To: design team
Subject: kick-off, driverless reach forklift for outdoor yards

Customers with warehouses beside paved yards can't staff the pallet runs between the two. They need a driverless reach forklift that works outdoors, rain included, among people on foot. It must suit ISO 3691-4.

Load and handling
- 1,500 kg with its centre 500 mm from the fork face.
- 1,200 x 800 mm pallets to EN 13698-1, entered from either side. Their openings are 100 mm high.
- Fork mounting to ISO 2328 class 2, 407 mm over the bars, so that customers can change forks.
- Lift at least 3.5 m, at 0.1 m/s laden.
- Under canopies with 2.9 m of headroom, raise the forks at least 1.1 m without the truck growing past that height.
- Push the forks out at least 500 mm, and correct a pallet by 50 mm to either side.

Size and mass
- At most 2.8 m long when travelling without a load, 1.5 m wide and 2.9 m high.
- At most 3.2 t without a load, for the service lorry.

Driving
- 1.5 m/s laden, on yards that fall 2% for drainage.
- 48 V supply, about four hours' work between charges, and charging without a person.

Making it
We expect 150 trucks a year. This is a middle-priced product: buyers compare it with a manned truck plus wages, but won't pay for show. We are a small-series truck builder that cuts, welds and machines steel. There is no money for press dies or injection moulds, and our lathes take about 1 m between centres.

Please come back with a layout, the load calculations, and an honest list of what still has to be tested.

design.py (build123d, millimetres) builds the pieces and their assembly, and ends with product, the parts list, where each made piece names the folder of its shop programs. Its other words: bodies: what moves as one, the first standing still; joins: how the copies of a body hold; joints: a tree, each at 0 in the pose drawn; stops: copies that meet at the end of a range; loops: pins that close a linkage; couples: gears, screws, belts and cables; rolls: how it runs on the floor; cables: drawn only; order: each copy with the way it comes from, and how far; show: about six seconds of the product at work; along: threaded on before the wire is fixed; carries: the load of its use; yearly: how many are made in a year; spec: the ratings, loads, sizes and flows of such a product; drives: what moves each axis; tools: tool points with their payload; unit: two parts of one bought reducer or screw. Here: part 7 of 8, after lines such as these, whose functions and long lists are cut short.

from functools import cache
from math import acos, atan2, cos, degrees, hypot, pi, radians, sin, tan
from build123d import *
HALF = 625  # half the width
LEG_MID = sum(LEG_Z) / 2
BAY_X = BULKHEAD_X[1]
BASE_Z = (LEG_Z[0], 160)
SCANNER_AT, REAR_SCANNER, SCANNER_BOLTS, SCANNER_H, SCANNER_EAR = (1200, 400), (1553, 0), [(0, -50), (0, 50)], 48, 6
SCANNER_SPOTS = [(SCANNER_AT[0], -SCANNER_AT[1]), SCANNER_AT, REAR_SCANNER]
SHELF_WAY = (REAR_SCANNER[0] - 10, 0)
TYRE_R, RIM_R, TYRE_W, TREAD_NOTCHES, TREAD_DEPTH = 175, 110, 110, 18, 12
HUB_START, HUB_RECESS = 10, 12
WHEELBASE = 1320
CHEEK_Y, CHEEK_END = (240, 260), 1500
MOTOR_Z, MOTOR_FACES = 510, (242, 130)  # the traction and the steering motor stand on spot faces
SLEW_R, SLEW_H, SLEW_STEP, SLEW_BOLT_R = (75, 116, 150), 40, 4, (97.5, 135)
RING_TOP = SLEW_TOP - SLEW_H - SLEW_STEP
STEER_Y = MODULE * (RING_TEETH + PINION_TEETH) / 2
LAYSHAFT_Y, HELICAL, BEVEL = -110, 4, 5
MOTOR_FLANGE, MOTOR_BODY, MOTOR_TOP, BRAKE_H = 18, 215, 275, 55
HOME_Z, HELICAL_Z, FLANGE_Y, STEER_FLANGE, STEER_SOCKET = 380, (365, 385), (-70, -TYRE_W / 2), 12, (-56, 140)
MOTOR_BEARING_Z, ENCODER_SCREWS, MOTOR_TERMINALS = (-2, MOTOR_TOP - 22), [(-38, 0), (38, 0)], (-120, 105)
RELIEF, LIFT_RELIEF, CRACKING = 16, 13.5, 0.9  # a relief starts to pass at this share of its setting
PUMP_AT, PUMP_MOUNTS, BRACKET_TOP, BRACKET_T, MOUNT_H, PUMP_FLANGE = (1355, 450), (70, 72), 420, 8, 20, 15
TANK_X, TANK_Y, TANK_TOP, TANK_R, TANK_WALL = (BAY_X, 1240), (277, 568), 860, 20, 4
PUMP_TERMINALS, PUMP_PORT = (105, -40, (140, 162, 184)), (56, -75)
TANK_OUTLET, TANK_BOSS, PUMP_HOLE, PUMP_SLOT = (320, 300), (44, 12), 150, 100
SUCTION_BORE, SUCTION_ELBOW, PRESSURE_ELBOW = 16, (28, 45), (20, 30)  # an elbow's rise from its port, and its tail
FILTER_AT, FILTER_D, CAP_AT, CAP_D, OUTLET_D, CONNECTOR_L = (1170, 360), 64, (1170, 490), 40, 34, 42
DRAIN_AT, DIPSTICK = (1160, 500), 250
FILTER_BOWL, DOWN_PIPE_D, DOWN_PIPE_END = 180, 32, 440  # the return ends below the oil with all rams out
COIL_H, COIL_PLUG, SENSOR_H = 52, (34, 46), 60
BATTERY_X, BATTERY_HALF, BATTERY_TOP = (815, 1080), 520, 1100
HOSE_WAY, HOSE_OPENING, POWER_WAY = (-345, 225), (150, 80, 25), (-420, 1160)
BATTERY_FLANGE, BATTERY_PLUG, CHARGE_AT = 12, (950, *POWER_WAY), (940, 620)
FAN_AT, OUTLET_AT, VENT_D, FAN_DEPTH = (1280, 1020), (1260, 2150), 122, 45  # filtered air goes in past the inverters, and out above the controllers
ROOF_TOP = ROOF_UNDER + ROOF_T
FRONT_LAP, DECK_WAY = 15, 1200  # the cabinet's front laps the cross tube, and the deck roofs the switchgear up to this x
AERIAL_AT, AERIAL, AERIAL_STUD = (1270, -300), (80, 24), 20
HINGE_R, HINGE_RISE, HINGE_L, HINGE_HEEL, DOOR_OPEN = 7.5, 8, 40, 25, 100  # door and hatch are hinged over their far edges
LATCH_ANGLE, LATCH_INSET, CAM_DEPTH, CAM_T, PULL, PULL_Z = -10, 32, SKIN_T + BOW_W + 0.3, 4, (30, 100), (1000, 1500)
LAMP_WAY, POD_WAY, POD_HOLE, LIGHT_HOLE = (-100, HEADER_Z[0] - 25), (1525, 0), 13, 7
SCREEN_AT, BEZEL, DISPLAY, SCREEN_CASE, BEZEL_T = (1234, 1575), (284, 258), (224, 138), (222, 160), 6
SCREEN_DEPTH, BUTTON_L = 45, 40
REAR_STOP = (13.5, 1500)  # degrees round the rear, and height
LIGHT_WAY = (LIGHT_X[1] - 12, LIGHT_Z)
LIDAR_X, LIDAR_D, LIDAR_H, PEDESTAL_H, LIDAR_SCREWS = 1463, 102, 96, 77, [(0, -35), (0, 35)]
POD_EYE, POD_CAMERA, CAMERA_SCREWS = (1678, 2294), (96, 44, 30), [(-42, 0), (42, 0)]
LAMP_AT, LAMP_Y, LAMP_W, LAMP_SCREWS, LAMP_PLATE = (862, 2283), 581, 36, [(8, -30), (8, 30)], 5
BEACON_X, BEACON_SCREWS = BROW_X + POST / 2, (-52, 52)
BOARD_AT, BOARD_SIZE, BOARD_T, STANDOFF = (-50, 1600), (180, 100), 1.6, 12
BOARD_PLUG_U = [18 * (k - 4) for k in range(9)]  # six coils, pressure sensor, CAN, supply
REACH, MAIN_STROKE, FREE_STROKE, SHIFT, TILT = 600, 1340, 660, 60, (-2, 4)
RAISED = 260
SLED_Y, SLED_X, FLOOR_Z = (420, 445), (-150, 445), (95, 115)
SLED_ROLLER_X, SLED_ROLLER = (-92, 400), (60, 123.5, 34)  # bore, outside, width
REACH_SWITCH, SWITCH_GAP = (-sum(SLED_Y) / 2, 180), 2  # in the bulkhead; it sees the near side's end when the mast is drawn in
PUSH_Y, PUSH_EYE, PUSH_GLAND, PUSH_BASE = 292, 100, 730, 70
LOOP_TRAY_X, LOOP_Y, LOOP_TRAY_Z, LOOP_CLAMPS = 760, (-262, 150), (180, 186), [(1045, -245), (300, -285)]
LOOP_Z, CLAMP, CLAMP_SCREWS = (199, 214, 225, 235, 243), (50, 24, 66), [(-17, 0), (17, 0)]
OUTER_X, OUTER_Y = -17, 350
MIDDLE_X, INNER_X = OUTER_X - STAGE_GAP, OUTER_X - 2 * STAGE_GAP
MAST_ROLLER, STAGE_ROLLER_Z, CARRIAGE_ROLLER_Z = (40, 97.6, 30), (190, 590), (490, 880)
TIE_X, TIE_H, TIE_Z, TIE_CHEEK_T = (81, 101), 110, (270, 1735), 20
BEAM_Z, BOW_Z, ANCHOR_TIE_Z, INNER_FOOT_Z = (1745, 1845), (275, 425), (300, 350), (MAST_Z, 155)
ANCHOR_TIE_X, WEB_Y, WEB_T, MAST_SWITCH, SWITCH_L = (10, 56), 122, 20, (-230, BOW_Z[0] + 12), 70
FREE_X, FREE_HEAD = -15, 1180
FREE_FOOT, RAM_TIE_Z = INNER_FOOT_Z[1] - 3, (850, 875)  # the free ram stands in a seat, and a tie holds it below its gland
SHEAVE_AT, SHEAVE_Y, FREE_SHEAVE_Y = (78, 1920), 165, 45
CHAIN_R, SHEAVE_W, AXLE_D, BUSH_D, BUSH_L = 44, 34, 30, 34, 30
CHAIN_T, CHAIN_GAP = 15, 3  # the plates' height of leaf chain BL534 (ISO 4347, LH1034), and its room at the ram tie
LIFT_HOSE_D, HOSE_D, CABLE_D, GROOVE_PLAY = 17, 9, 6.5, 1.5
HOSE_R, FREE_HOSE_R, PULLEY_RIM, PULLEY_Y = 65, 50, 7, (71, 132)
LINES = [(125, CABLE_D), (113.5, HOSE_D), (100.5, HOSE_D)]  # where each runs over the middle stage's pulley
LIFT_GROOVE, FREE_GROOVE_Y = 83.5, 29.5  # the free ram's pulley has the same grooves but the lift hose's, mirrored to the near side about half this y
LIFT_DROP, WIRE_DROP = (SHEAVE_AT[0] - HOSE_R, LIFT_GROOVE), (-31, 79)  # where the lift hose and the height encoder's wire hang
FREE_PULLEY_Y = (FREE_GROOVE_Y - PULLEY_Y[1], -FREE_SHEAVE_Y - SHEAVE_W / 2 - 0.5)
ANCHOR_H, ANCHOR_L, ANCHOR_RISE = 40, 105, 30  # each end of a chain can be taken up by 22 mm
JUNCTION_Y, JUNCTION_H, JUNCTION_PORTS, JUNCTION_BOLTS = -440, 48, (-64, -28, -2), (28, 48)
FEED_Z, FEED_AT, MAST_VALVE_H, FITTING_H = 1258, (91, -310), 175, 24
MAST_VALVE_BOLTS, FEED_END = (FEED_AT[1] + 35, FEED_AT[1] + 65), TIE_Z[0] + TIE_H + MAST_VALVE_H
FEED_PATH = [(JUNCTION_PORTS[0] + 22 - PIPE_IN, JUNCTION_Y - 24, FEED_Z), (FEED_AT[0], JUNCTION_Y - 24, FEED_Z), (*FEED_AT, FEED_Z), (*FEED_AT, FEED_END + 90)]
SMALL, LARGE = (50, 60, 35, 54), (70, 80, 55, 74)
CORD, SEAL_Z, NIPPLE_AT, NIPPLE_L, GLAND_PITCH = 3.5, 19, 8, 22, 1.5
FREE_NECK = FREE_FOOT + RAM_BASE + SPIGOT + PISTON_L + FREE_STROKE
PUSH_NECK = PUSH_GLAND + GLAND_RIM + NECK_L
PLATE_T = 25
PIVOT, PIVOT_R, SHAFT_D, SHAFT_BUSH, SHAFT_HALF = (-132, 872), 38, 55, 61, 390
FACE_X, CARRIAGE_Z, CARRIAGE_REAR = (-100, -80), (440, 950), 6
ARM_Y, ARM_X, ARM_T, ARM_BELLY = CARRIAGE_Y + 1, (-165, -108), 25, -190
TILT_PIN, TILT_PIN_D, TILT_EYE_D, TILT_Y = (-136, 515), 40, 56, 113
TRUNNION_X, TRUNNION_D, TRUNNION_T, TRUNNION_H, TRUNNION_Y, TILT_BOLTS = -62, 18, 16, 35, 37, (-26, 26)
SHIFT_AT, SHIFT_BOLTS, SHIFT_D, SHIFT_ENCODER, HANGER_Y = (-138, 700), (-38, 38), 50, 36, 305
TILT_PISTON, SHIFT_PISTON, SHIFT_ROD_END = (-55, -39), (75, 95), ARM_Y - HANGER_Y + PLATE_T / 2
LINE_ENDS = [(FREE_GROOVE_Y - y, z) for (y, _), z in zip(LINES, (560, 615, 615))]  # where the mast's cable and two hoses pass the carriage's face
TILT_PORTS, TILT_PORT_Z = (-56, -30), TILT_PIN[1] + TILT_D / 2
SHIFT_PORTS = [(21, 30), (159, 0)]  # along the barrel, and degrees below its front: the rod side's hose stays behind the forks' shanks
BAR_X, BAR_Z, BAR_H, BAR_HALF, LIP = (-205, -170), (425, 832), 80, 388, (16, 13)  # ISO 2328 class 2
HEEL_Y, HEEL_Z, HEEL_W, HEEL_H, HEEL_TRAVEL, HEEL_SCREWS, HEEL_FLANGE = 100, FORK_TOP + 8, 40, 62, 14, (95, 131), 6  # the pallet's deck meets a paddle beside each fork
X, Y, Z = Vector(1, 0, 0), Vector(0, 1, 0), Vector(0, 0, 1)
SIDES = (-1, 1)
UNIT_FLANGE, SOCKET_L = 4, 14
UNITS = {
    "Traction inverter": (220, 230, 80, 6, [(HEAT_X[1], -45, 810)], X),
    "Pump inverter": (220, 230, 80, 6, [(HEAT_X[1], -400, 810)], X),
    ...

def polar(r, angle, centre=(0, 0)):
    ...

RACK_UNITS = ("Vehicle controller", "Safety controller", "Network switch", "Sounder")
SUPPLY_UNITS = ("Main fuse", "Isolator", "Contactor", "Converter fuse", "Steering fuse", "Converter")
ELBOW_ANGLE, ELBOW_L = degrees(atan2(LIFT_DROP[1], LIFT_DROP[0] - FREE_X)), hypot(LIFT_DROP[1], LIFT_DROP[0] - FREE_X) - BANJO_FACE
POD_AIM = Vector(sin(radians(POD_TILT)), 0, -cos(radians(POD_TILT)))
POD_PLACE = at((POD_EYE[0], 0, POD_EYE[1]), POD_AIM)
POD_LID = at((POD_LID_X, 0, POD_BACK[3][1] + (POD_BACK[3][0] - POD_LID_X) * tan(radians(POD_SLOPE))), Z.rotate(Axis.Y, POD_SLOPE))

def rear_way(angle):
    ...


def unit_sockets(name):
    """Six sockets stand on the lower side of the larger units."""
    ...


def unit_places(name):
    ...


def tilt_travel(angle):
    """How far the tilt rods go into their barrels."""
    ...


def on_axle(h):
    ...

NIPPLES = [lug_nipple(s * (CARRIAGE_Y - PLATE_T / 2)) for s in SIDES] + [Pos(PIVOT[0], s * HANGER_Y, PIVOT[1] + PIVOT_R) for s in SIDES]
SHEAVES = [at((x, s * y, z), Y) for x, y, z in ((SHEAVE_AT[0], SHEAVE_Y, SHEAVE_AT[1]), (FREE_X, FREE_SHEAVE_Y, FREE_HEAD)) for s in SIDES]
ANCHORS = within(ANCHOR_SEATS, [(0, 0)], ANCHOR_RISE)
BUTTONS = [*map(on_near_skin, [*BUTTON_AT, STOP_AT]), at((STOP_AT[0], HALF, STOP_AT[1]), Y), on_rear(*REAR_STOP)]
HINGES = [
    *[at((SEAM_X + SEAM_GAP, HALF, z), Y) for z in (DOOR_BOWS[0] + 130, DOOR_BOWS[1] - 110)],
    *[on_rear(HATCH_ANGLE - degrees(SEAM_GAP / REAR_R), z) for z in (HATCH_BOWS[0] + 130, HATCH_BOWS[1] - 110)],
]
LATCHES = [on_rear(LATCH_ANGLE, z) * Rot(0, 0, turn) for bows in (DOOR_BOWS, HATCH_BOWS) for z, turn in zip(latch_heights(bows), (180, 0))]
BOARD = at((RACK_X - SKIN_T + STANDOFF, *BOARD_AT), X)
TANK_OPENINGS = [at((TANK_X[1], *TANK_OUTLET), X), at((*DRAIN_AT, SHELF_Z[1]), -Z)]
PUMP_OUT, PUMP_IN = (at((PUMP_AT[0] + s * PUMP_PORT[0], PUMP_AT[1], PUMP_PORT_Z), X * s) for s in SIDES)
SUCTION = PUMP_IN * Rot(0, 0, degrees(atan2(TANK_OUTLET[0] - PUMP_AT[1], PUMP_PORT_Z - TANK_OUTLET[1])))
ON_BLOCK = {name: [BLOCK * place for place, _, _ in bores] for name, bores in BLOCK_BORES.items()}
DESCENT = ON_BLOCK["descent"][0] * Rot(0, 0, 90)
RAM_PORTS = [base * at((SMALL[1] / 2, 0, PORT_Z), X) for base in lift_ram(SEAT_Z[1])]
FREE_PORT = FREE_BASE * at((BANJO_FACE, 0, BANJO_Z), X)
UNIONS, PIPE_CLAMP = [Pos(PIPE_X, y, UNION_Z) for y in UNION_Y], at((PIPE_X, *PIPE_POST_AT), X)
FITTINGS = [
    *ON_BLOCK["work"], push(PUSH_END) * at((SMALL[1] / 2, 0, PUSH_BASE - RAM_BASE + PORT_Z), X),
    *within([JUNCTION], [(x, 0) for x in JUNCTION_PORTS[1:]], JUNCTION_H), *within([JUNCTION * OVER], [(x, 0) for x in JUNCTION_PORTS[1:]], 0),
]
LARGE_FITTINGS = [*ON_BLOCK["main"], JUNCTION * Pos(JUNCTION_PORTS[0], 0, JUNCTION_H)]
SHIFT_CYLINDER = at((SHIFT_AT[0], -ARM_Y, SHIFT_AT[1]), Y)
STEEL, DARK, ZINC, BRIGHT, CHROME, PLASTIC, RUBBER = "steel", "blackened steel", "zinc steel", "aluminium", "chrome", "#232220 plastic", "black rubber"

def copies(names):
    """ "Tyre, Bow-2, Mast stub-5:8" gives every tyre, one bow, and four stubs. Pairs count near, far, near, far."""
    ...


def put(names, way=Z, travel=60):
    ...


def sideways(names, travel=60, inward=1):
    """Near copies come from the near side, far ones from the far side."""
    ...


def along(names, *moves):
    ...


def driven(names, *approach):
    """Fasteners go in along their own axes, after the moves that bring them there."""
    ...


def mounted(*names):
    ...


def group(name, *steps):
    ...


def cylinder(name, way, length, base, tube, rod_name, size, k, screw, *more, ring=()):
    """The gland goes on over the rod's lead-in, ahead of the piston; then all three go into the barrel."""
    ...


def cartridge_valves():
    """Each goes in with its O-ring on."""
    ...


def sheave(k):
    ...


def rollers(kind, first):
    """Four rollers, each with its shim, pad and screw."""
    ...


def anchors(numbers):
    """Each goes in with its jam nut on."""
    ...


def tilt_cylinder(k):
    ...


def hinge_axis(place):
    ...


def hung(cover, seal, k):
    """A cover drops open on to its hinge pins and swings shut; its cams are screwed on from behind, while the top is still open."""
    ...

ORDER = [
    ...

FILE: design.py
    *along("Clevis nut-1", Y * 38, Z * 400, X * 400),
    # Supply and hydraulic power
    *put("Heat plate", X, 20), *driven("Heat plate screw"), *mounted("Traction inverter", "Pump inverter", "Steering inverter", "Charging plate"),
    *group(
        "valves", put("Valve block"), cartridge_valves(), put("Pressure sensor", Z, 85), put("Port plug-6, Large fitting-3", -Z, 40),
        put("Hose fitting-1:4, Large fitting-1:2", X, 40), put("Port plug-1:2", -Y, 20), put("Port plug-3:5", Y, 20),
    ),
    *along("@valves", X * 120, Z * 200, X * 450), *driven("Block screw", X * 90, Z * 200, X * 450),
    *group(
        "tank", put("Oil tank"), put("Tank boss-1", X, 10), put("Tank boss-2", -Z, 10), put("Return filter", Z, DOWN_PIPE_END + 10), put("Tank cap", Z, DIPSTICK + 10),
        put("Tank connector", X, 20), put("Drain cock", -Z, 20),
    ),
    *along("@tank", Z * 300, X * 100), *put("Tank strap", X, 150), *put("Tank clip", Z, 120), *driven("Strap screw"), *mounted(*SUPPLY_UNITS, "Filter fan"),
    *put("Rubber mount", Z, 15), *group("pump", put("Pump motor, Pump shield, Gear pump"), put("Pressure elbow", -X, 15), put("Suction elbow", X, 15)),
    *along("@pump", X * 15, Z * 200), *driven("Pump screw"),
    *put("Traction case, Traction stator, Traction shield, Motor bearing, Traction rotor", Z, 100),
    *group("steering motor", put("Steering case, Steering shaft"), put("Steering pinion", -Z), driven("Pinion washer, Pinion screw")), *put("@steering motor", Z, 120), *driven("Motor screw"),
    *put("Brake", Z, 90), *driven("Brake screw"), *put("Motor encoder", Z, 30), *driven("Encoder screw"),
    # The mast, on its reach carriage
    *group(
        "reach unit",
        group(
            "mast", put("Lower tie"), sideways("Lower cheek"), put("Outer rail", -X), sideways("Upper cheek"), put("Upper tie", X), put("Chain lug-1:2, Hose bracket, Pipe post", X),
            sideways("Mast sole"), sideways("Mast foot"), sideways("Ram seat"), sideways("Ram eye"), sideways("Rail rib-1:2"), put("Rail rib-3:4", X),
            *[cylinder(f"ram {k}", Z, 1500, f"Lift base-{k}", f"Lift barrel-{k}", f"Lift rod-{k}", "Small", k, k, put(f"Small neck-{k}", Z, 25)) + put(f"@ram {k}", Z, 1650) for k in (1, 2)],
            driven("Ram screw"), put("Burst valve, Breather-1:2", X, 20),
            group(
                "middle stage", put("Sheave beam"), put("Sheave lug"), put("Stage rail-1, Far stage rail-1", -X), put("Bow cheek", X), put("Middle bow", X), put("Mast crown", X, 180), sideways("Crown gusset"),
                sideways("Mast stub-1:4"), rollers("Mast", 1),
                group(
                    "inner stage", put("Inner foot"), sideways("Stage rail-2, Far stage rail-2"), put("Anchor tie", X), put("Anchor web", X), put("Ram tie, Inner tie", X), sideways("Mast stub-5:8"),
                    rollers("Mast", 5), anchors((5, 6, 7, 8)),
                    group(
                        "carriage", put("Carriage face"), put("Chain lug-3:4", X), sideways("Carriage side"), sideways("Mast stub-9:12"), sideways("Shaft bush-1:2", 30), rollers("Mast", 9),
                        put("Grease nipple-1:2", NIPPLES[0].z_axis.direction, 10), anchors((3, 4)), tilt_cylinder(1), tilt_cylinder(2), driven("Tilt screw"),
                        mounted("Lift encoder", "Selector valve", "Counterbalance valve", "Carriage node"),
                    ),
                    put("@carriage", Z, 1620), put("Top stop", Z, 40), driven("Top stop screw"),
                    group(
                        "free lift", cylinder("free cylinder", Z, 900, "Free base", "Free barrel", "Free rod", "Large", 1, 4), put("@free cylinder"), sheave(3), sheave(4),
                        put("@sheave 3", -X, 100), put("@sheave 4", -X, 100), put("Free pulley", -X, 120), put("Free pin", Y, 210), driven("Pin washer-3, Pin nut-3, Pin screw"),
                        put("Chain keeper"), driven("Keeper screw"),
                    ),
                    along("@free lift", Z * (RAM_TIE_Z[1] + 2 - FREE_FOOT), X * 250), driven("Free ram screw"), put("Burst elbow", FREE_PORT.z_axis.direction, 14), put("Breather-3", X, 8),
                ),
                put("@inner stage", -Z, 1950),
                sheave(1), sheave(2), put("@sheave 1", X, 100), put("@sheave 2", X, 100), put("Hose pulley", X, 120),
                along("Main pin", Y * -175, X * 100), along("Short pin", Y * 100, X * 100), driven("Pin washer-1:2, Pin nut-1:2, Keeper bolt"),
            ),
            anchors((1, 2)), put("@middle stage", Z, 1950), driven("Crown screw"), sideways("Cheek plug", 20), put("Mast switch", X, 25),
            group(
                "pipes", put("Junction block"), put("Large fitting-4, Hose fitting-6:7", Z, 20), put("Lower pipe", Z, 20), put("Upper pipe", Z, 20), put("Bulkhead union", Z, 20),
            ),
            put("@pipes", X, 220), driven("Junction screw"), along("Union nut", Z * 20, X * 60), put("Hose fitting-8:9", -Z, 20),
            along("Clamp half-1", Y * -40, X * -10, Z * -60), put("Clamp half-2", X, 20), put("Clamp cover", X, 20), driven("Pipe clamp screw"),
            group("feed", put("Feed pipe"), put("Pipe clip", -X, 110), put("Swivel elbow", -X, 20)), put("@feed", -Z, 50), driven("Pipe clip screw"), put("Lowering valve", X), driven("Lowering valve screw"),
        ),
        put("Sled floor"), put("Sled beam"), put("Clamp post"), put("Push lug"), sideways("Sled side"), sideways("Sled stub"),
        put("@mast", Z, 200), driven("Mast screw"), rollers("Sled", 1), put("Hose clamp-2"), driven("Clamp screw-3:4"),
    ),
    *put("@reach unit", -X, 700), *driven("Push bolt", X * 150, Z * 400),
    *along("Clevis washer-2", Y * 38, X * 150, Z * 400), *along("Clevis nut-2", Y * 38, X * 150, Z * 400), *put("Reach stop", -X, 40), *driven("Stop screw"),
    # Yoke, fork frame and forks
    *group(
        "yoke", put("Yoke bar"), put("Yoke arm"), put("Slide pad", -X), driven("Pad screw"), mounted("Inclinometer"), along("Shift barrel, Shift rod", Y * 110, X * -80),
        put("Shift encoder", -X), driven("Shift screw"),
    ),
    *put("@yoke", -X, 100), *put("Tilt pin", -Y, 440), *driven("Tilt pin washer, Tilt pin screw"),
    *group("fork frame", put("Hook bar-2"), put("Stile"), put("Hook bar-1"), put("Hanger", X), sideways("Shaft bush-3:4", 30), put("Grease nipple-3:4", Z, 10)),
    *put("@fork frame", -X, 120), *sideways("Lower hook", 90), *driven("Hook screw"),
    *put("Cross shaft", -Y, 790), *driven("Shaft screw, Shift rod screw"), *mounted("Pallet camera"), *sideways("Sensor fork, Plain fork", 180), *driven("Fork screw"),
    *put("Heel switch-1, Heel paddle-1", -X), *put("Heel switch-2, Heel paddle-2", -X), *driven("Heel switch screw"),
    *group("tip", put("Tip roof"), sideways("Near tip cheek, Far tip cheek"), put("Tip sole", -Z), put("Tip sensor", -Z), driven("Sensor screw")), *put("@tip", -X, 120), *driven("Tip bolt, Tip screw, Tip jack screw"),
    *group("backrest", put("Rest rail"), put("Rest bar"), sideways("Rest side"), put("Rest top"), put("Near rest post, Far rest post", -Z)), *put("@backrest", Z, 420), *driven("Backrest screw"),
    # Tower and covers
    *hung("Rear door", "Door seal", 1),
    *group(
        "tower", put("Deck"), put("Tower post"), put("Cross tube"), sideways("Header"), put("Cowl", -X), put("Cabinet front", -X), put("Roof slat", -X), put("Brow tube", -X), put("Slim post", -X),
        put("Near lamp plate, Far lamp plate", -X), put("Bow-3:4", X), put("Hatch header", X), put("Bow-5", -Z), put("Belt bow", X),
        along("Near skin", Vector(200, -200, 0)), along("Far skin", Vector(200, 200, 0)), put("Belt bar", -Z), put("Hinge pin-3:4", HINGES[2].z_axis.direction, 20),
    ),
    *put("@tower"), *driven("Deck bolt, Post nut, Skin nut, Outlet nut, Beacon nut, Roof nut"), *mounted("Outlet filter"), *put("Grommet", -X, 10), *sideways("Header grommet", 10, -1),
    *group("rack", put("Rack plate"), driven("Rack nut"), put("Standoff", -X, 15), put("Valve board", X, 20), driven("Board screw"), mounted(*RACK_UNITS)),
    *along("@rack", X * 20, Z * 1000), *driven("Rack screw"), *put("Screen, Screen glass", -Y), *driven("Screen screw"), *put("Start button, Reset button, Stop button-1", -Y, 50), *put("Stop button-2", Y, 50),
    *put("Stop button-3", rear_way(REAR_STOP[0]), 50), *along("Button nut-1:2", Y * 42, X * 30, Y * 100, Z * 1100), *put("Button nut-3", Y, 42), *put("Button nut-4", -Y, 42), *put("Button nut-5", -rear_way(REAR_STOP[0]), 42),
    *put("Radio fins", -Y), *driven("Fin screw"), *sideways("Status light"), *put("Lamp-1, Lamp lens-1", -X), *put("Lamp-2, Lamp lens-2", -X), *driven("Lamp screw"),
    *put("Beacon guard", -Z), *put("Beacon, Beacon lens", -Z), *driven("Beacon screw"),
    *hung("Rear hatch", "Hatch seal", 2),
    *group(
        "roof", put("Roof"), group("pedestal", put("Lidar pedestal"), put("Lidar ring-1", -Z, 10), put("Lidar ring-2", Z, 10)), put("@pedestal"), put("Lidar, Lidar window"), driven("Lidar screw"),
        put("Aerial"), put("Aerial nut", -Z, 15),
        group("pod", put("Pod foot"), put("Pod cheek"), put("Pod face", POD_AIM), put("Pod cover"), along("Pod camera", POD_AIM * -30, (-50, 0, 27), X * -140), driven("Camera screw")),
        along("@pod", Z * 5, X * 150), driven("Pod screw"), put("Pod grommet", -Z, 22), driven("Lid nut"), put("Pod lid", POD_LID.z_axis.direction, 10), driven("Lid screw"),
    ),
    *put("Roof seal", Z, 20), *put("@roof", Z, 200), *driven("Roof screw"),
    # The battery slides in between mast and tower, and comes out the same way
    *along("Battery", X * -420, Z * 2200), *driven("Battery bolt", X * -420, Z * 2200), *put("Hood seal", Z, 20), *put("Hood", -X, 160), *driven("Hood screw, Hood nut, Panel nut"), *mounted("Reach encoder"),
    *group("panel", put("Hood panel"), put("Door pull-3", -X, 30)), *put("@panel", -X, 40), *driven("Panel screw"),
]


def joint(name, kind, on, moves, point, axis, travel=None):
    return {"name": name, "type": kind, "on": on, "moves": moves, "at": list(point), "axis": list(axis), **({"range": list(travel)} if travel else {})}


FREE_RANGE = (-RAISED, 2 * FREE_STROKE - RAISED)
JOINTS = [
    joint("near wheel", "hinge", "chassis", "near wheel", on_axle(HUB_START + TYRE_W / 2)[0].position, -Y),
    joint("far wheel", "hinge", "chassis", "far wheel", on_axle(HUB_START + TYRE_W / 2)[1].position, -Y),
    joint("steering", "hinge", "chassis", "steering head", (WHEELBASE, 0, RING_TOP + SLEW_H / 2), Z, (-90, 90)),
    joint("traction", "hinge", "steering head", "drive wheel", (WHEELBASE, 0, TYRE_R), -Y),
    joint("layshaft", "hinge", "steering head", "layshaft", (WHEELBASE, LAYSHAFT_Y, HELICAL_Z[0]), Z),
    joint("rotor", "hinge", "steering head", "rotor", (WHEELBASE, 0, RING_TOP), Z),
    joint("pinion", "hinge", "chassis", "pinion", (WHEELBASE, STEER_Y, MOTOR_Z), Z),
    joint("reach", "slide", "chassis", "outer mast", (sum(SLED_ROLLER_X) / 2, 0, LEG_MID), X, (0, REACH)),
    joint("main lift", "slide", "outer mast", "middle mast", (OUTER_X, 0, STAGE_ROLLER_Z[1]), Z, (0, MAIN_STROKE)),
    joint("inner stage", "slide", "middle mast", "inner mast", (MIDDLE_X, 0, STAGE_ROLLER_Z[1]), Z, (0, MAIN_STROKE)),
    joint("free ram", "slide", "inner mast", "free ram", (FREE_X, 0, FREE_NECK), Z, [v / 2 for v in FREE_RANGE]),
    joint("free lift", "slide", "inner mast", "carriage", (INNER_X, 0, sum(CARRIAGE_ROLLER_Z) / 2), Z, FREE_RANGE),
    *[joint(f"sheave {k + 1}", "hinge", "middle mast" if k < 2 else "free ram", f"sheave {k + 1}", place.position, Y) for k, place in enumerate(SHEAVES)],
    joint("pulley 1", "hinge", "middle mast", "pulley 1", (SHEAVE_AT[0], sum(PULLEY_Y) / 2, SHEAVE_AT[1]), Y),
    joint("pulley 2", "hinge", "free ram", "pulley 2", (FREE_X, sum(FREE_PULLEY_Y) / 2, FREE_HEAD), Y),
    joint("tilt", "hinge", "carriage", "yoke", (PIVOT[0], 0, PIVOT[1]), Y, TILT),
    joint("tilt barrels", "hinge", "carriage", "tilt barrels", (TRUNNION_X, 0, TILT_PIN[1]), Y),
    joint("tilt rods", "slide", "tilt barrels", "tilt rods", (TILT_PISTON[0], TILT_Y, TILT_PIN[1]), X, (tilt_travel(TILT[1]), tilt_travel(TILT[0]))),
    joint("side shift", "slide", "yoke", "fork frame", (PIVOT[0], 0, PIVOT[1]), Y, (-SHIFT, SHIFT)),
    *[
        joint(name, "slide", "fork frame", name, (BAR_X[0] - 30, s * HEEL_Y, HEEL_Z + HEEL_H / 2), X, (0, HEEL_TRAVEL)) | {"holds_by": "load"}
        for name, s in (("near paddle", -1), ("far paddle", 1))
    ],
    *[
        joint(name, "hinge", "chassis", name, hinge_axis(HINGES[k]), Z, (0, DOOR_OPEN)) | {"holds_by": "hand", "after": {f"latch {k + 1}": 90, f"latch {k + 2}": 90}}
        for name, k in (("door", 0), ("hatch", 2))
    ],
    *[
        joint(f"latch {k + 1}", "hinge", "door" if k < 2 else "hatch", f"latch {k + 1}", place.position, rear_way(LATCH_ANGLE) * -SIDES[k % 2], (0, 90)) | {"holds_by": copies(f"Latch body-{k + 1}, Latch spindle-{k + 1}")}
        for k, place in enumerate(LATCHES)
    ],
]


def thrust(bore, rod_d=0, pressure=RELIEF):
    return round(pressure * pi * (bore**2 - rod_d**2) / 4, -2)


def drive(name, by, rated, peak, speed, **more):
    return {"joint": name, "by": copies(by), "rated": rated, "peak": peak, "speed": speed, **more}


# Chains, hoses and cables. Their clips, lugs, plugs and hose ferrules are left off


def led(body, start, *moves):
    """A run that is clipped to a body; a move such as ("xz", 40, 900) goes straight to those coordinates."""
    corners = [Vector(start)]
    for axes, *values in moves:
        corners.append(Vector(*(dict(zip(axes, values)).get(axis, v) for axis, v in zip("xyz", corners[-1]))))
    return body, corners


def into(end, *order):
    """The moves that reach a point, along the axes in this order."""
    return [(axes, *(dict(zip("xyz", Vector(end)))[axis] for axis in axes)) for axes in order]


def held(body, point, way):
    return [[body, list(point), list(way)]]


def over(body, x, y, z, r):
    """Up behind a wheel, over it, and down in front."""
    return [[body, [x + r * u, y, z + r * v], [-v, 0, u]] for u, v in ((1, 0), (0, 1), (-1, 0))]


def cable(d, *runs, finish=RUBBER, bend=3.15):
    """Corners are rounded to so many diameters; between its runs the cable hangs free."""
    through = []
    for part in runs:
        if isinstance(part, list):
            through += part
            continue
        body, corners = part
        ways = [(b - a).normalized() for a, b in zip(corners, corners[1:])]
        stations = [(corners[0], ways[0])]
        for corner, before, after in zip(corners[1:], ways, ways[1:]):
            back = bend * d * tan(radians(before.get_angle(after)) / 2)
            stations += [(corner - before * back, before), (corner + after * back, after)]
        stations.append((corners[-1], ways[-1]))
        through += [[body, list(point), list(way)] for k, (point, way) in enumerate(stations) if k == 0 or (point - stations[k - 1][0]).length > 0.5]
    return {"d": d, "finish": finish, "through": through}


def wire(d, start, *moves, body="chassis", finish=RUBBER):
    return cable(d, led(body, start, *moves), finish=finish)


def local(place, *point):
    return (place * Pos(*point)).position


def plug(name, k):
    u, depth = unit_sockets(name)[k]
    return local(unit_places(name)[0], u, -UNITS[name][1] / 2 - SOCKET_L, depth)


def on_case(name, u, v, depth=0.5, copy=0):
    """A point of a unit's case: u and v run from -1 to 1 across it and up it."""
    width, height, full, screw, _, _ = UNITS[name]
    return local(unit_places(name)[copy], u * (width / 2 - 3 * screw), v * height / 2, depth * full)


def mouth(k, fittings=FITTINGS):
    return local(fittings[k - 1], 0, 0, FITTING_H)


def to_sled(k, start, moves, y, *on_sled):
    """Through the bulkhead and the tray's clamp, round the loop, and through the reach carriage's clamp."""
    (fixed_x, fixed_y), (x, clamp_y), z = *LOOP_CLAMPS, LOOP_Z[k]
    return led("chassis", start, *moves, ("x", fixed_x), ("y", fixed_y + CLAMP[1] / 2)), led("outer mast", (x, clamp_y + CLAMP[1] / 2, z), ("y", y), *on_sled)


def to_carriage(k, *moves):
    """Over the middle stage's pulley, round a U on the anchor tie, over the free ram's pulley and through the carriage's face."""
    y, (end_y, end_z), low, behind = LINES[k][0], LINE_ENDS[k], ANCHOR_TIE_Z[1] + 8 + 11 * k, ANCHOR_TIE_X[1] - 7
    return (
        over("middle mast", SHEAVE_AT[0], y, SHEAVE_AT[1], HOSE_R),
        led("inner mast", (LIFT_DROP[0], y, 540), ("z", low + 70), ("xz", behind, low), ("y", end_y), ("xz", FREE_X + FREE_HOSE_R, low + 34), ("z", 540)),
        over("free ram", FREE_X, end_y, FREE_HEAD, FREE_HOSE_R), led("carriage", (FREE_X - FREE_HOSE_R, end_y, 648), ("z", end_z), *moves),
    )


def to_node(k, start, *moves, bend=3.15):
    """From a sensor on the fork frame, in a loop that follows the side shift, to the carriage node."""
    end = on_case(NODE, -0.2 * k, 1, 0.7)
    return cable(3.5, led("fork frame", start, *moves, ("y", end.Y), ("z", 680)), led("carriage", (end.X, end.Y, 680), ("z", end.Z)), bend=bend)


def chain(k, start, wheel, end, first, last):
    eye = lambda n: local(ANCHORS[n - 1], 0, 0, ANCHOR_H)
    return cable(CHAIN_T, held(start, eye(first), Z), over(wheel, *SHEAVES[k].position, CHAIN_R), held(end, eye(last), -Z), finish=DARK)


VEHICLE, SAFETY, SWITCH, NODE, SELECTOR, BALANCE = "Vehicle controller", "Safety controller", "Network switch", "Carriage node", "Selector valve", "Counterbalance valve"
TRACTION_DRIVE, PUMP_DRIVE, STEERING_DRIVE = "Traction inverter", "Pump inverter", "Steering inverter"
UP_MAST, BEHIND_BARS, BEHIND_FACE = SHEAVE_AT[0] + HOSE_R, BAR_X[0] + 15, FACE_X[1] + 3.5
FROM_PUMP, TO_TANK, TO_MAST, TO_FREE_RAM = (mouth(k, LARGE_FITTINGS) for k in (1, 2, 3, 4))

# Leaf chains BL534: two double the main lift, two the free lift. They are drawn as round cords
CHAINS = [chain(k, "outer mast", "middle mast", "inner mast", k + 1, k + 5) for k in (0, 1)] + [chain(k + 2, "inner mast", "free ram", "carriage", k + 7, k + 3) for k in (0, 1)]

# Oil at up to 160 bar: tank, pump, valve block, cylinders, and back through the filter. The four work ports serve reach in, reach out and the carriage's
# two lines. Its selector valve rests on the tilt, which it feeds through the counterbalance valve, and switches to the side shift.
# The free ram's line is 9 mm or more throughout, and loses 0.7 MPa at full speed. The suction hose lies in a bend, so that the pump can rock on its mounts
HOSES = [
    wire(26, local(TANK_OPENINGS[0], 0, 0, TANK_BOSS[1] + CONNECTOR_L), *into(local(SUCTION, 0, -SUCTION_ELBOW[1], SUCTION_ELBOW[0]), "x", "yz")),
    wire(16, local(PUMP_OUT, 0, -PRESSURE_ELBOW[1], PRESSURE_ELBOW[0]), ("z", 280), ("x", 1466), ("z", 540), ("y", -290), ("yz", -340, FROM_PUMP.Z), *into(FROM_PUMP, "y", "x")),
    wire(16, TO_TANK, ("x", 1290), ("yz", -502, 405), ("z", 990), ("y", 235), ("xz", FILTER_AT[0], TANK_TOP + 28), ("y", FILTER_AT[1] - 62)),
    wire(HOSE_D, mouth(1), ("x", 1235), ("z", 255), ("y", -405), ("x", 985), ("y", 165), ("xz", 900, LEG_MID), ("x", PUSH_NECK + NIPPLE_AT), ("y", PUSH_Y - SMALL[1] / 2 - NIPPLE_L)),
    wire(HOSE_D, mouth(2), ("x", mouth(5).X), ("y", -290), ("z", 562), *into(mouth(5), "y", "z")),
    cable(HOSE_D, *to_sled(1, mouth(3), [("x", 1250), ("z", LOOP_Z[1]), ("y", -375)], -399, ("x", 62), ("z", 490), ("xyz", mouth(8).X, JUNCTION_Y, 620), *into(mouth(8), "z"))),
    cable(HOSE_D, *to_sled(2, mouth(4), [("x", 1264), ("z", LOOP_Z[2]), ("y", -390)], -410, ("x", 62), ("z", 420), ("xyz", mouth(9).X, JUNCTION_Y, 500), *into(mouth(9), "z"))),
    cable(LIFT_HOSE_D, *to_sled(0, TO_MAST, [("z", LOOP_Z[0])], -384, ("x", FEED_AT[0] + 16), ("z", 440), ("y", FEED_AT[1] - 18))),
    wire(11, (FEED_AT[0], FEED_AT[1] - 18, 500), *into(mouth(1, RAM_PORTS), "y", "z", "x"), body="outer mast"),
    wire(11, (FEED_AT[0], FEED_AT[1] + 20, 480), *into(mouth(2, RAM_PORTS), "y", "z", "x"), body="outer mast"),
    wire(LIFT_HOSE_D, (*FEED_AT, FEED_END), *into(FEED_PATH[-1], "z"), body="outer mast"),
    cable(
        LIFT_HOSE_D, led("outer mast", TO_FREE_RAM, ("z", 1641), ("x", 128), ("y", LIFT_GROOVE), ("xz", UP_MAST, 1702), ("z", 1760)), over("middle mast", SHEAVE_AT[0], LIFT_GROOVE, SHEAVE_AT[1], HOSE_R),
        led("inner mast", (*LIFT_DROP, 540), *into(local(FREE_PORT, 0, FITTING_H, ELBOW_L), "z")),
    ),
    *[cable(HOSE_D, led("outer mast", local(UNIONS[2 - k], 0, 0, FITTING_H), ("z", 1760)), *to_carriage(k, ("x", FACE_X[0]))) for k in (1, 2)],
    *[wire(6, (FACE_X[0], -70, z), ("x", BEHIND_FACE), ("y", 62), *into(on_case(BALANCE, u, -1, 0.25), "xy", "z"), body="carriage") for u, z in ((-0.6, 601), (0.6, 592))],
    *[wire(6, (x, TILT_Y, on_case(BALANCE, 0, -1).Z), ("z", TILT_PORT_Z), body="carriage") for x in TILT_PORTS],
    *[
        wire(6, on_case(BALANCE, -1, v, 0.2), ("xy", BEHIND_FACE, 48), ("y", y - TILT_Y), ("xyz", x, -TILT_Y, 585), ("z", TILT_PORT_Z), body="carriage")
        for x, y, v in zip(TILT_PORTS, (-3, -11), (-0.6, -0.35))
    ],
    *[
        cable(6, held("carriage", on_case(SELECTOR, u, 0, 1), -X), held("yoke", local(SHIFT_CYLINDER, *polar(SHIFT_D / 2, -angle), z), X.rotate(Axis.Y, -angle)))
        for u, (z, angle) in zip((0.8, -0.8), SHIFT_PORTS)
    ],
]

# The encoders' wires wind on their drums: reach, fork height above the reach carriage, and side shift
REACH_WIRE = on_case("Reach encoder", 0, 0, 1)
DRAW_WIRES = [
    cable(1, held("chassis", REACH_WIRE, -X), held("outer mast", (TIE_X[1], REACH_WIRE.Y, REACH_WIRE.Z), -X), finish=STEEL),
    cable(1, held("carriage", (*WIRE_DROP, on_case("Lift encoder", 0, -1).Z), -Z), held("outer mast", (*WIRE_DROP, FLOOR_Z[1]), -Z), finish=STEEL),
    cable(1, held("yoke", (SHIFT_AT[0], ARM_Y, SHIFT_AT[1]), Y), held("fork frame", (SHIFT_AT[0], HANGER_Y + PLATE_T / 2, SHIFT_AT[1]), Y), finish=STEEL),
]

# Rails
#   48 V, 260 A with both motors at their rating, 410 A peak: battery, 300 A main fuse, isolator, two contactors in series, inverters (70 mm2 cores of 125 C cable, 35 mm2 motor leads).
#   Steering (50 A) and converter (20 A) are fused where they are tapped. The converter's fuse also feeds the inverters' key inputs, which charge their links before the contactors close.
#   The return runs from the battery through pump and traction inverter to the steering inverter and the converter. The charging plate feeds the battery's protection board (200 A, two 70 mm2 cores).
#   24 V, 20 A: the converter, tapped between isolator and contactors. It feeds the fan, the vehicle controller and the safety controller, whose fused outputs feed the rest.
#   24 V switched, 8 A, on two channels: the safety controller's outputs to each contactor (whose mirror contact it reads), the inverters' safe torque off, the brake and the valve board.
#   A stop button or a scanner opens them all, and the brake's springs close it.
# Loads and inputs, with what serves them; each has a cable of its own below
#   Traction motor (three leads) and its encoder: traction inverter. Pump motor (three leads): pump inverter.
#   Steering motor with its encoder (one hybrid cable) and home switch: steering inverter. One CAN line joins the inverters to the vehicle controller.
#   Six valve coils, 0.85 A each (reach in and out, the carriage's two lines, lift, descent), and the pressure sensor: valve board, on CAN, with a TVS array at its plug.
#   The pressure weighs the load, and stops the descent when it falls below that of the empty carriage, as the chains go slack.
#   Three stop buttons, reset button, three scanners, and for its fields and speed limits the second outputs of both motors' encoders, mast switch and reach switch: safety controller.
#   It also reads the lift encoder, by CANopen Safety. A load that is reached out leaves the braked wheel light, so it allows 0.3 m/s (a stop in 0.1 m)
#   unless the mast is drawn in and the forks are below 500 mm; then it allows 2 m/s (1.2 m).
#   Screen, start button, lamps, beacon, status lights, sounder, aerial, reach encoder, the battery's CAN, network switch: vehicle controller.
#   Lidar and pod camera: network switch.
#   Selector valve, lift and shift encoders, inclinometer, pallet camera, heel switches, tip sensor: carriage node, on the mast's hybrid cable from the vehicle controller.
# The 48 V leads are single cores; the other cables carry both poles
RED, ORANGE = "#c0281e plastic", "#e06a10 plastic"
PLUG_X, BRAKE_TOP = BATTERY_PLUG[0] + 45, MOTOR_Z + MOTOR_TOP + BRAKE_H
BOARD_PLUGS = [local(BOARD, u, -BOARD_SIZE[1] / 2, BOARD_T + 5) for u in BOARD_PLUG_U]
BUTTON_BACKS = [local(place, 0, 0, -BUTTON_L) for place in BUTTONS]
TO_VALVES = [
    *[into(local(place, COIL_PLUG[0], 0, COIL_PLUG[1] + COIL_H * k), "z", "y", "x") for place, coil in zip(ON_BLOCK["spool"] + ON_BLOCK["lift"], ((1, 0), (1, 0), (0,))) for k in coil],
    *[[("z", end.Z + 30), *into(end, "xy", "z")] for end in (local(DESCENT, COIL_PLUG[0], 0, COIL_PLUG[1]), local(ON_BLOCK["sensor"][0], 0, 0, SENSOR_H))],
]

MAIN_CORE, SAFE_X, THROUGH_DECK = 15, 1310, DECK_WAY + 32


def link(d, first, second, copies=(0, 0)):
    """A short lead between two neighbours on the bulkhead."""
    start, end = on_case(first, 1, 0, copy=copies[0]), on_case(second, -1, 0, copy=copies[1])
    return wire(d, (BAY_X + 20, start.Y, start.Z), ("y", end.Y), finish=RED)


def from_safety(y, *moves, x=SAFE_X):
    """From the lower row of the safety controller's face, down into the bay."""
    face = on_case(SAFETY, 0, -0.85, 1)
    return (face.X, y, face.Z), ("x", x), *moves


POWER = [
    wire(MAIN_CORE, (PLUG_X, on_case("Main fuse", -0.6, 1).Y, POWER_WAY[1]), *into(on_case("Main fuse", -0.6, 1, 0.7), "x", "z"), finish=RED),
    link(MAIN_CORE, "Main fuse", "Isolator"), link(MAIN_CORE, "Isolator", "Contactor"), link(MAIN_CORE, "Contactor", "Contactor", (0, 1)), link(7, "Contactor", "Steering fuse", (1, 0)),
    wire(MAIN_CORE, on_case("Contactor", -0.6, -1, 0.7, 1), ("z", 982), *into(on_case(PUMP_DRIVE, 0.6, 1), "y", "z"), finish=RED),
    wire(MAIN_CORE, on_case("Contactor", 0.6, -1, 0.7, 1), *into(on_case(TRACTION_DRIVE, 0, 1), "z"), finish=RED),
    wire(MAIN_CORE, (PLUG_X, *POWER_WAY), *into(on_case(PUMP_DRIVE, 0, 1, 0.8), "x", "z")),
    wire(MAIN_CORE, on_case(PUMP_DRIVE, 1, 0.6), *into(on_case(TRACTION_DRIVE, -1, 0), "y")),
    wire(10, on_case(TRACTION_DRIVE, 1, 0.3, 0.4), *into(on_case(STEERING_DRIVE, -1, 0), "y")),
    wire(7, on_case("Steering fuse", 0, -1, 0.7), ("z", 1030), *into(on_case(STEERING_DRIVE, -0.2, 1, 0.9), "x", "y", "z"), finish=RED),
    wire(7, on_case("Isolator", 0, 1, 0.25), *into(on_case("Converter fuse", 0, -1), "z"), finish=RED),
    wire(7, on_case("Converter fuse", 1, 0), *into(on_case("Converter", -0.9, 1), "y", "z"), finish=RED),
    wire(5, on_case("Converter fuse", 0, 0, 1), ("x", 1196), ("z", 1010), ("xyz", *on_case(PUMP_DRIVE, 0.85, 1, 0.85) + Z * 30), *into(on_case(PUMP_DRIVE, 0.85, 1), "z"), finish=RED),
    wire(7, plug("Converter", 1), *into(on_case(STEERING_DRIVE, 0, 1), "z")),
    wire(5, plug("Converter", 5), ("z", FAN_AT[1] - 18), ("xy", FAN_AT[0], 400), ("y", HALF - FAN_DEPTH)),
    *[wire(MAIN_CORE, (CHARGE_AT[0] + s * (MAIN_CORE + 1) / 2, HALF, CHARGE_AT[1]), ("y", BATTERY_HALF), finish=pole) for s, pole in zip(SIDES, (RED, RUBBER))],
    *[wire(11, plug(TRACTION_DRIVE, k), ("z", MOTOR_Z + MOTOR_TERMINALS[1]), ("x", WHEELBASE + MOTOR_TERMINALS[0]), finish=ORANGE) for k in (3, 4, 5)],
    *[
        wire(11, plug(PUMP_DRIVE, k), ("z", BRACKET_TOP + MOUNT_H + z), ("x", PUMP_AT[0] + PUMP_TERMINALS[0]), ("y", PUMP_AT[1] + PUMP_TERMINALS[1]), finish=ORANGE)
        for k, z in enumerate(PUMP_TERMINALS[2])
    ],
    wire(10, plug(STEERING_DRIVE, 5), ("z", MOTOR_Z + STEER_SOCKET[1]), ("xy", WHEELBASE + STEER_SOCKET[0], STEER_Y)),
    wire(8, on_case("Converter", 0.6, 1, 0.7), ("z", 1190), ("x", THROUGH_DECK), ("z", 1310), *into(plug(SAFETY, 5), "xy", "z")),
    wire(8, on_case("Converter", -0.6, 1, 0.7), ("z", 1190), ("x", THROUGH_DECK), ("z", 1290), *into(plug(VEHICLE, 4), "xy", "z")),
    wire(7, plug(SAFETY, 0), ("z", 1720), ("xy", 1256, BOARD_PLUGS[8].Y), ("z", 1500), *into(BOARD_PLUGS[8], "x", "z")),
]

SWITCH_START, *SWITCH_DROP = from_safety(40, ("z", 1275), ("y", -305), x=1335)
SIGNALS = [
    wire(5, (on_case(TRACTION_DRIVE, 0, 0, 1).X, -115, BRAKE_TOP + 20), ("x", WHEELBASE), ("y", -42)),
    wire(5, *from_safety(6, ("z", BRAKE_TOP + 34))),
    wire(6, *from_safety(62, ("z", BRAKE_TOP))),
    wire(5, *from_safety(84, ("z", 900), ("y", STEER_Y), ("z", MOTOR_Z + 300))),
    wire(6, *from_safety(18, ("z", 900), ("x", on_case(TRACTION_DRIVE, 0, 0, 1).X))),
    wire(5, *from_safety(-8, ("z", 1170), *into(on_case("Contactor", 0, 1, 0.7, 1), "xy", "z"))),
    cable(5, *to_sled(4, SWITCH_START, [*SWITCH_DROP, ("z", LOOP_Z[4])], -330, ("x", 170), ("z", MAST_SWITCH[1]), ("y", MAST_SWITCH[0]), ("x", TIE_X[0] + SWITCH_L))),
    wire(5, *from_safety(29, ("z", 1262), ("y", -460), ("z", REACH_SWITCH[1]), ("xy", 1260, REACH_SWITCH[0]), ("x", SLED_X[1] + REACH + SWITCH_GAP + SWITCH_L), x=1348)),
    wire(5, (WHEELBASE, -CHEEK_Y[1] - 20, HOME_Z), ("y", -303), ("z", 945), ("x", 1215), *into(on_case(STEERING_DRIVE, -0.5, 1), "y", "x", "z")),
    *[wire(6, on_case(PUMP_DRIVE, 1, v), *into(on_case(TRACTION_DRIVE, -1, 0), "y")) for v in (-0.2, -0.4)],  # key and safe torque off; CAN
    *[wire(6, on_case(TRACTION_DRIVE, 1, v, 0.4), *into(on_case(STEERING_DRIVE, -1, 0), "y")) for v in (-0.1, -0.3)],
    wire(6, plug(VEHICLE, 5), ("z", 1350), ("xy", 1230, -100), *into(on_case(TRACTION_DRIVE, 0, 0.8, 1), "z", "x")),
    wire(6, on_case(VEHICLE, 1, 0), *into(on_case(SAFETY, -1, 0), "y")),
    wire(7, on_case(VEHICLE, 0.9, 1, 0.3), ("z", 2030), *into(on_case(SWITCH, -0.7, 1), "xy", "z")),
    wire(6, plug(VEHICLE, 3), ("z", 1740), ("x", 1240), ("z", 1475), *into(BOARD_PLUGS[7], "y", "x", "z")),
    *[wire(4, BOARD_PLUGS[k], ("z", 1420 + 6 * k), ("x", 1243 - 6 * k), ("y", -312), *moves) for k, moves in enumerate(TO_VALVES)],
    wire(5, plug(SAFETY, 1), ("z", 1195), *into(on_case("Contactor", 0, 1, 0.7), "xy", "z")),
    *[
        wire(6, (*spot, BASE_Z[0]), ("z", 185), ("xy", x, y), ("z", 1060), ("x", SAFE_X + 10 * k + 5), ("z", 1670 + 10 * k), *into(plug(SAFETY, k), "y", "x", "z"))
        for spot, x, y, k in ((SCANNER_SPOTS[0], 1380, -SCANNER_AT[1], 2), (SCANNER_AT, 1483, SCANNER_AT[1], 3), (SHELF_WAY, 1515, 200, 4))
    ],
    *[wire(5, BUTTON_BACKS[k], ("y", s * 490), ("x", 1320), *into(on_case(SAFETY, s * 0.7, 0.5, 1), "z", "y", "x")) for k, s in ((2, -1), (3, 1))],
    wire(5, BUTTON_BACKS[4], ("xy", 1335, 423), *into(on_case(SAFETY, 0.7, -0.5, 1), "z", "y", "x")),
    wire(5, BUTTON_BACKS[1], ("y", -470), *into(on_case(SAFETY, -0.7, -0.5, 1), "z", "y", "x")),
    wire(5, BUTTON_BACKS[0], ("y", -505), ("x", 1250), *into(on_case(VEHICLE, -0.8, -0.6, 1), "z", "y", "x")),
    wire(7, (SCREEN_AT[0] + 40, SCREEN_DEPTH - HALF, SCREEN_AT[1]), ("y", -520), *into(on_case(VEHICLE, -0.8, 0.6, 1), "z", "y", "x")),
    wire(5, on_case(VEHICLE, 0.8, -0.8, 1), ("x", 1275), *into(on_case("Sounder", -0.7, 0.5, 1), "z", "y", "x")),
    wire(7, on_case(SWITCH, 0, 1), ("z", 2250), ("xy", LIDAR_X, 0), ("z", ROOF_TOP + PEDESTAL_H)),
    wire(5, on_case(VEHICLE, -0.15, 1, 0.3), ("z", 2150), ("xy", *AERIAL_AT), ("z", ROOF_TOP - AERIAL_STUD)),
    wire(5, on_case(SWITCH, 0.7, 1), ("z", 2275), ("xy", *POD_WAY), ("z", 2434), ("xz", 1580, 2416), *into(local(POD_PLACE, 0, 0, -70), "xz"), *into(local(POD_PLACE, 0, 0, -POD_CAMERA[2]), "xz")),
    *[
        wire(4, on_case(VEHICLE, 0.3 + 0.15 * s, 1, 0.65 + 0.05 * s), ("z", LAMP_WAY[1] - 2.5), ("y", LAMP_WAY[0] + 2.5 * s), ("x", 1070), ("y", s * (LAMP_Y + LAMP_PLATE + LAMP_W / 2)), ("x", LAMP_AT[0] + 20))
        for s in SIDES
    ],
    wire(4, on_case(VEHICLE, 0, 1, 0.6), ("z", LAMP_WAY[1] + 3), ("y", LAMP_WAY[0]), ("x", BEACON_X), ("y", -39)),
    *[wire(4, on_case(VEHICLE, -0.5 + 0.2 * s, 1, 0.9), ("z", 2200), ("xy", LIGHT_WAY[0], s * 500), ("z", LIGHT_WAY[1]), ("y", s * HALF)) for s in SIDES],
    wire(4, on_case("Reach encoder", 0, 0, 0), ("x", 804), ("z", POWER_WAY[1]), ("xy", 1050, POWER_WAY[0] + 48), ("x", THROUGH_DECK), ("z", 1280), *into(plug(VEHICLE, 1), "xy", "z")),
    wire(5, (PLUG_X, POWER_WAY[0] + 25, POWER_WAY[1]), ("x", THROUGH_DECK), ("z", 1280), *into(plug(VEHICLE, 0), "x", "z")),
    cable(
        CABLE_D, *to_sled(3, plug(VEHICLE, 2), [("z", 1330), ("x", 1275), ("z", LOOP_Z[3])], -358, ("x", 72), ("z", 1660), ("xy", UP_MAST, -290), ("y", -260), ("yz", -180, 1625), ("y", LINES[0][0]), ("z", 1760)),
        *to_carriage(0, ("x", -120), *into(on_case(NODE, 1, 0), "y")),
    ),
    wire(4, on_case(NODE, 1, 0.7), *into(on_case(SELECTOR, -1, 0), "y"), body="carriage"),
    wire(4, on_case(NODE, 0.3, 1, 0.4), ("z", 785), ("x", -73.5), *into(on_case("Lift encoder", -1, 0), "y"), body="carriage"),
    cable(4, held("carriage", on_case(NODE, -1, 0.5), (0, 0.6, 0.8)), held("yoke", on_case("Inclinometer", 0, 0, 1), (0, 0.6, -0.8))),
    cable(4, held("carriage", on_case(NODE, -0.9, 1), Z), held("yoke", (SHIFT_AT[0], ARM_Y - SHIFT_ENCODER, SHIFT_AT[1]), Y)),
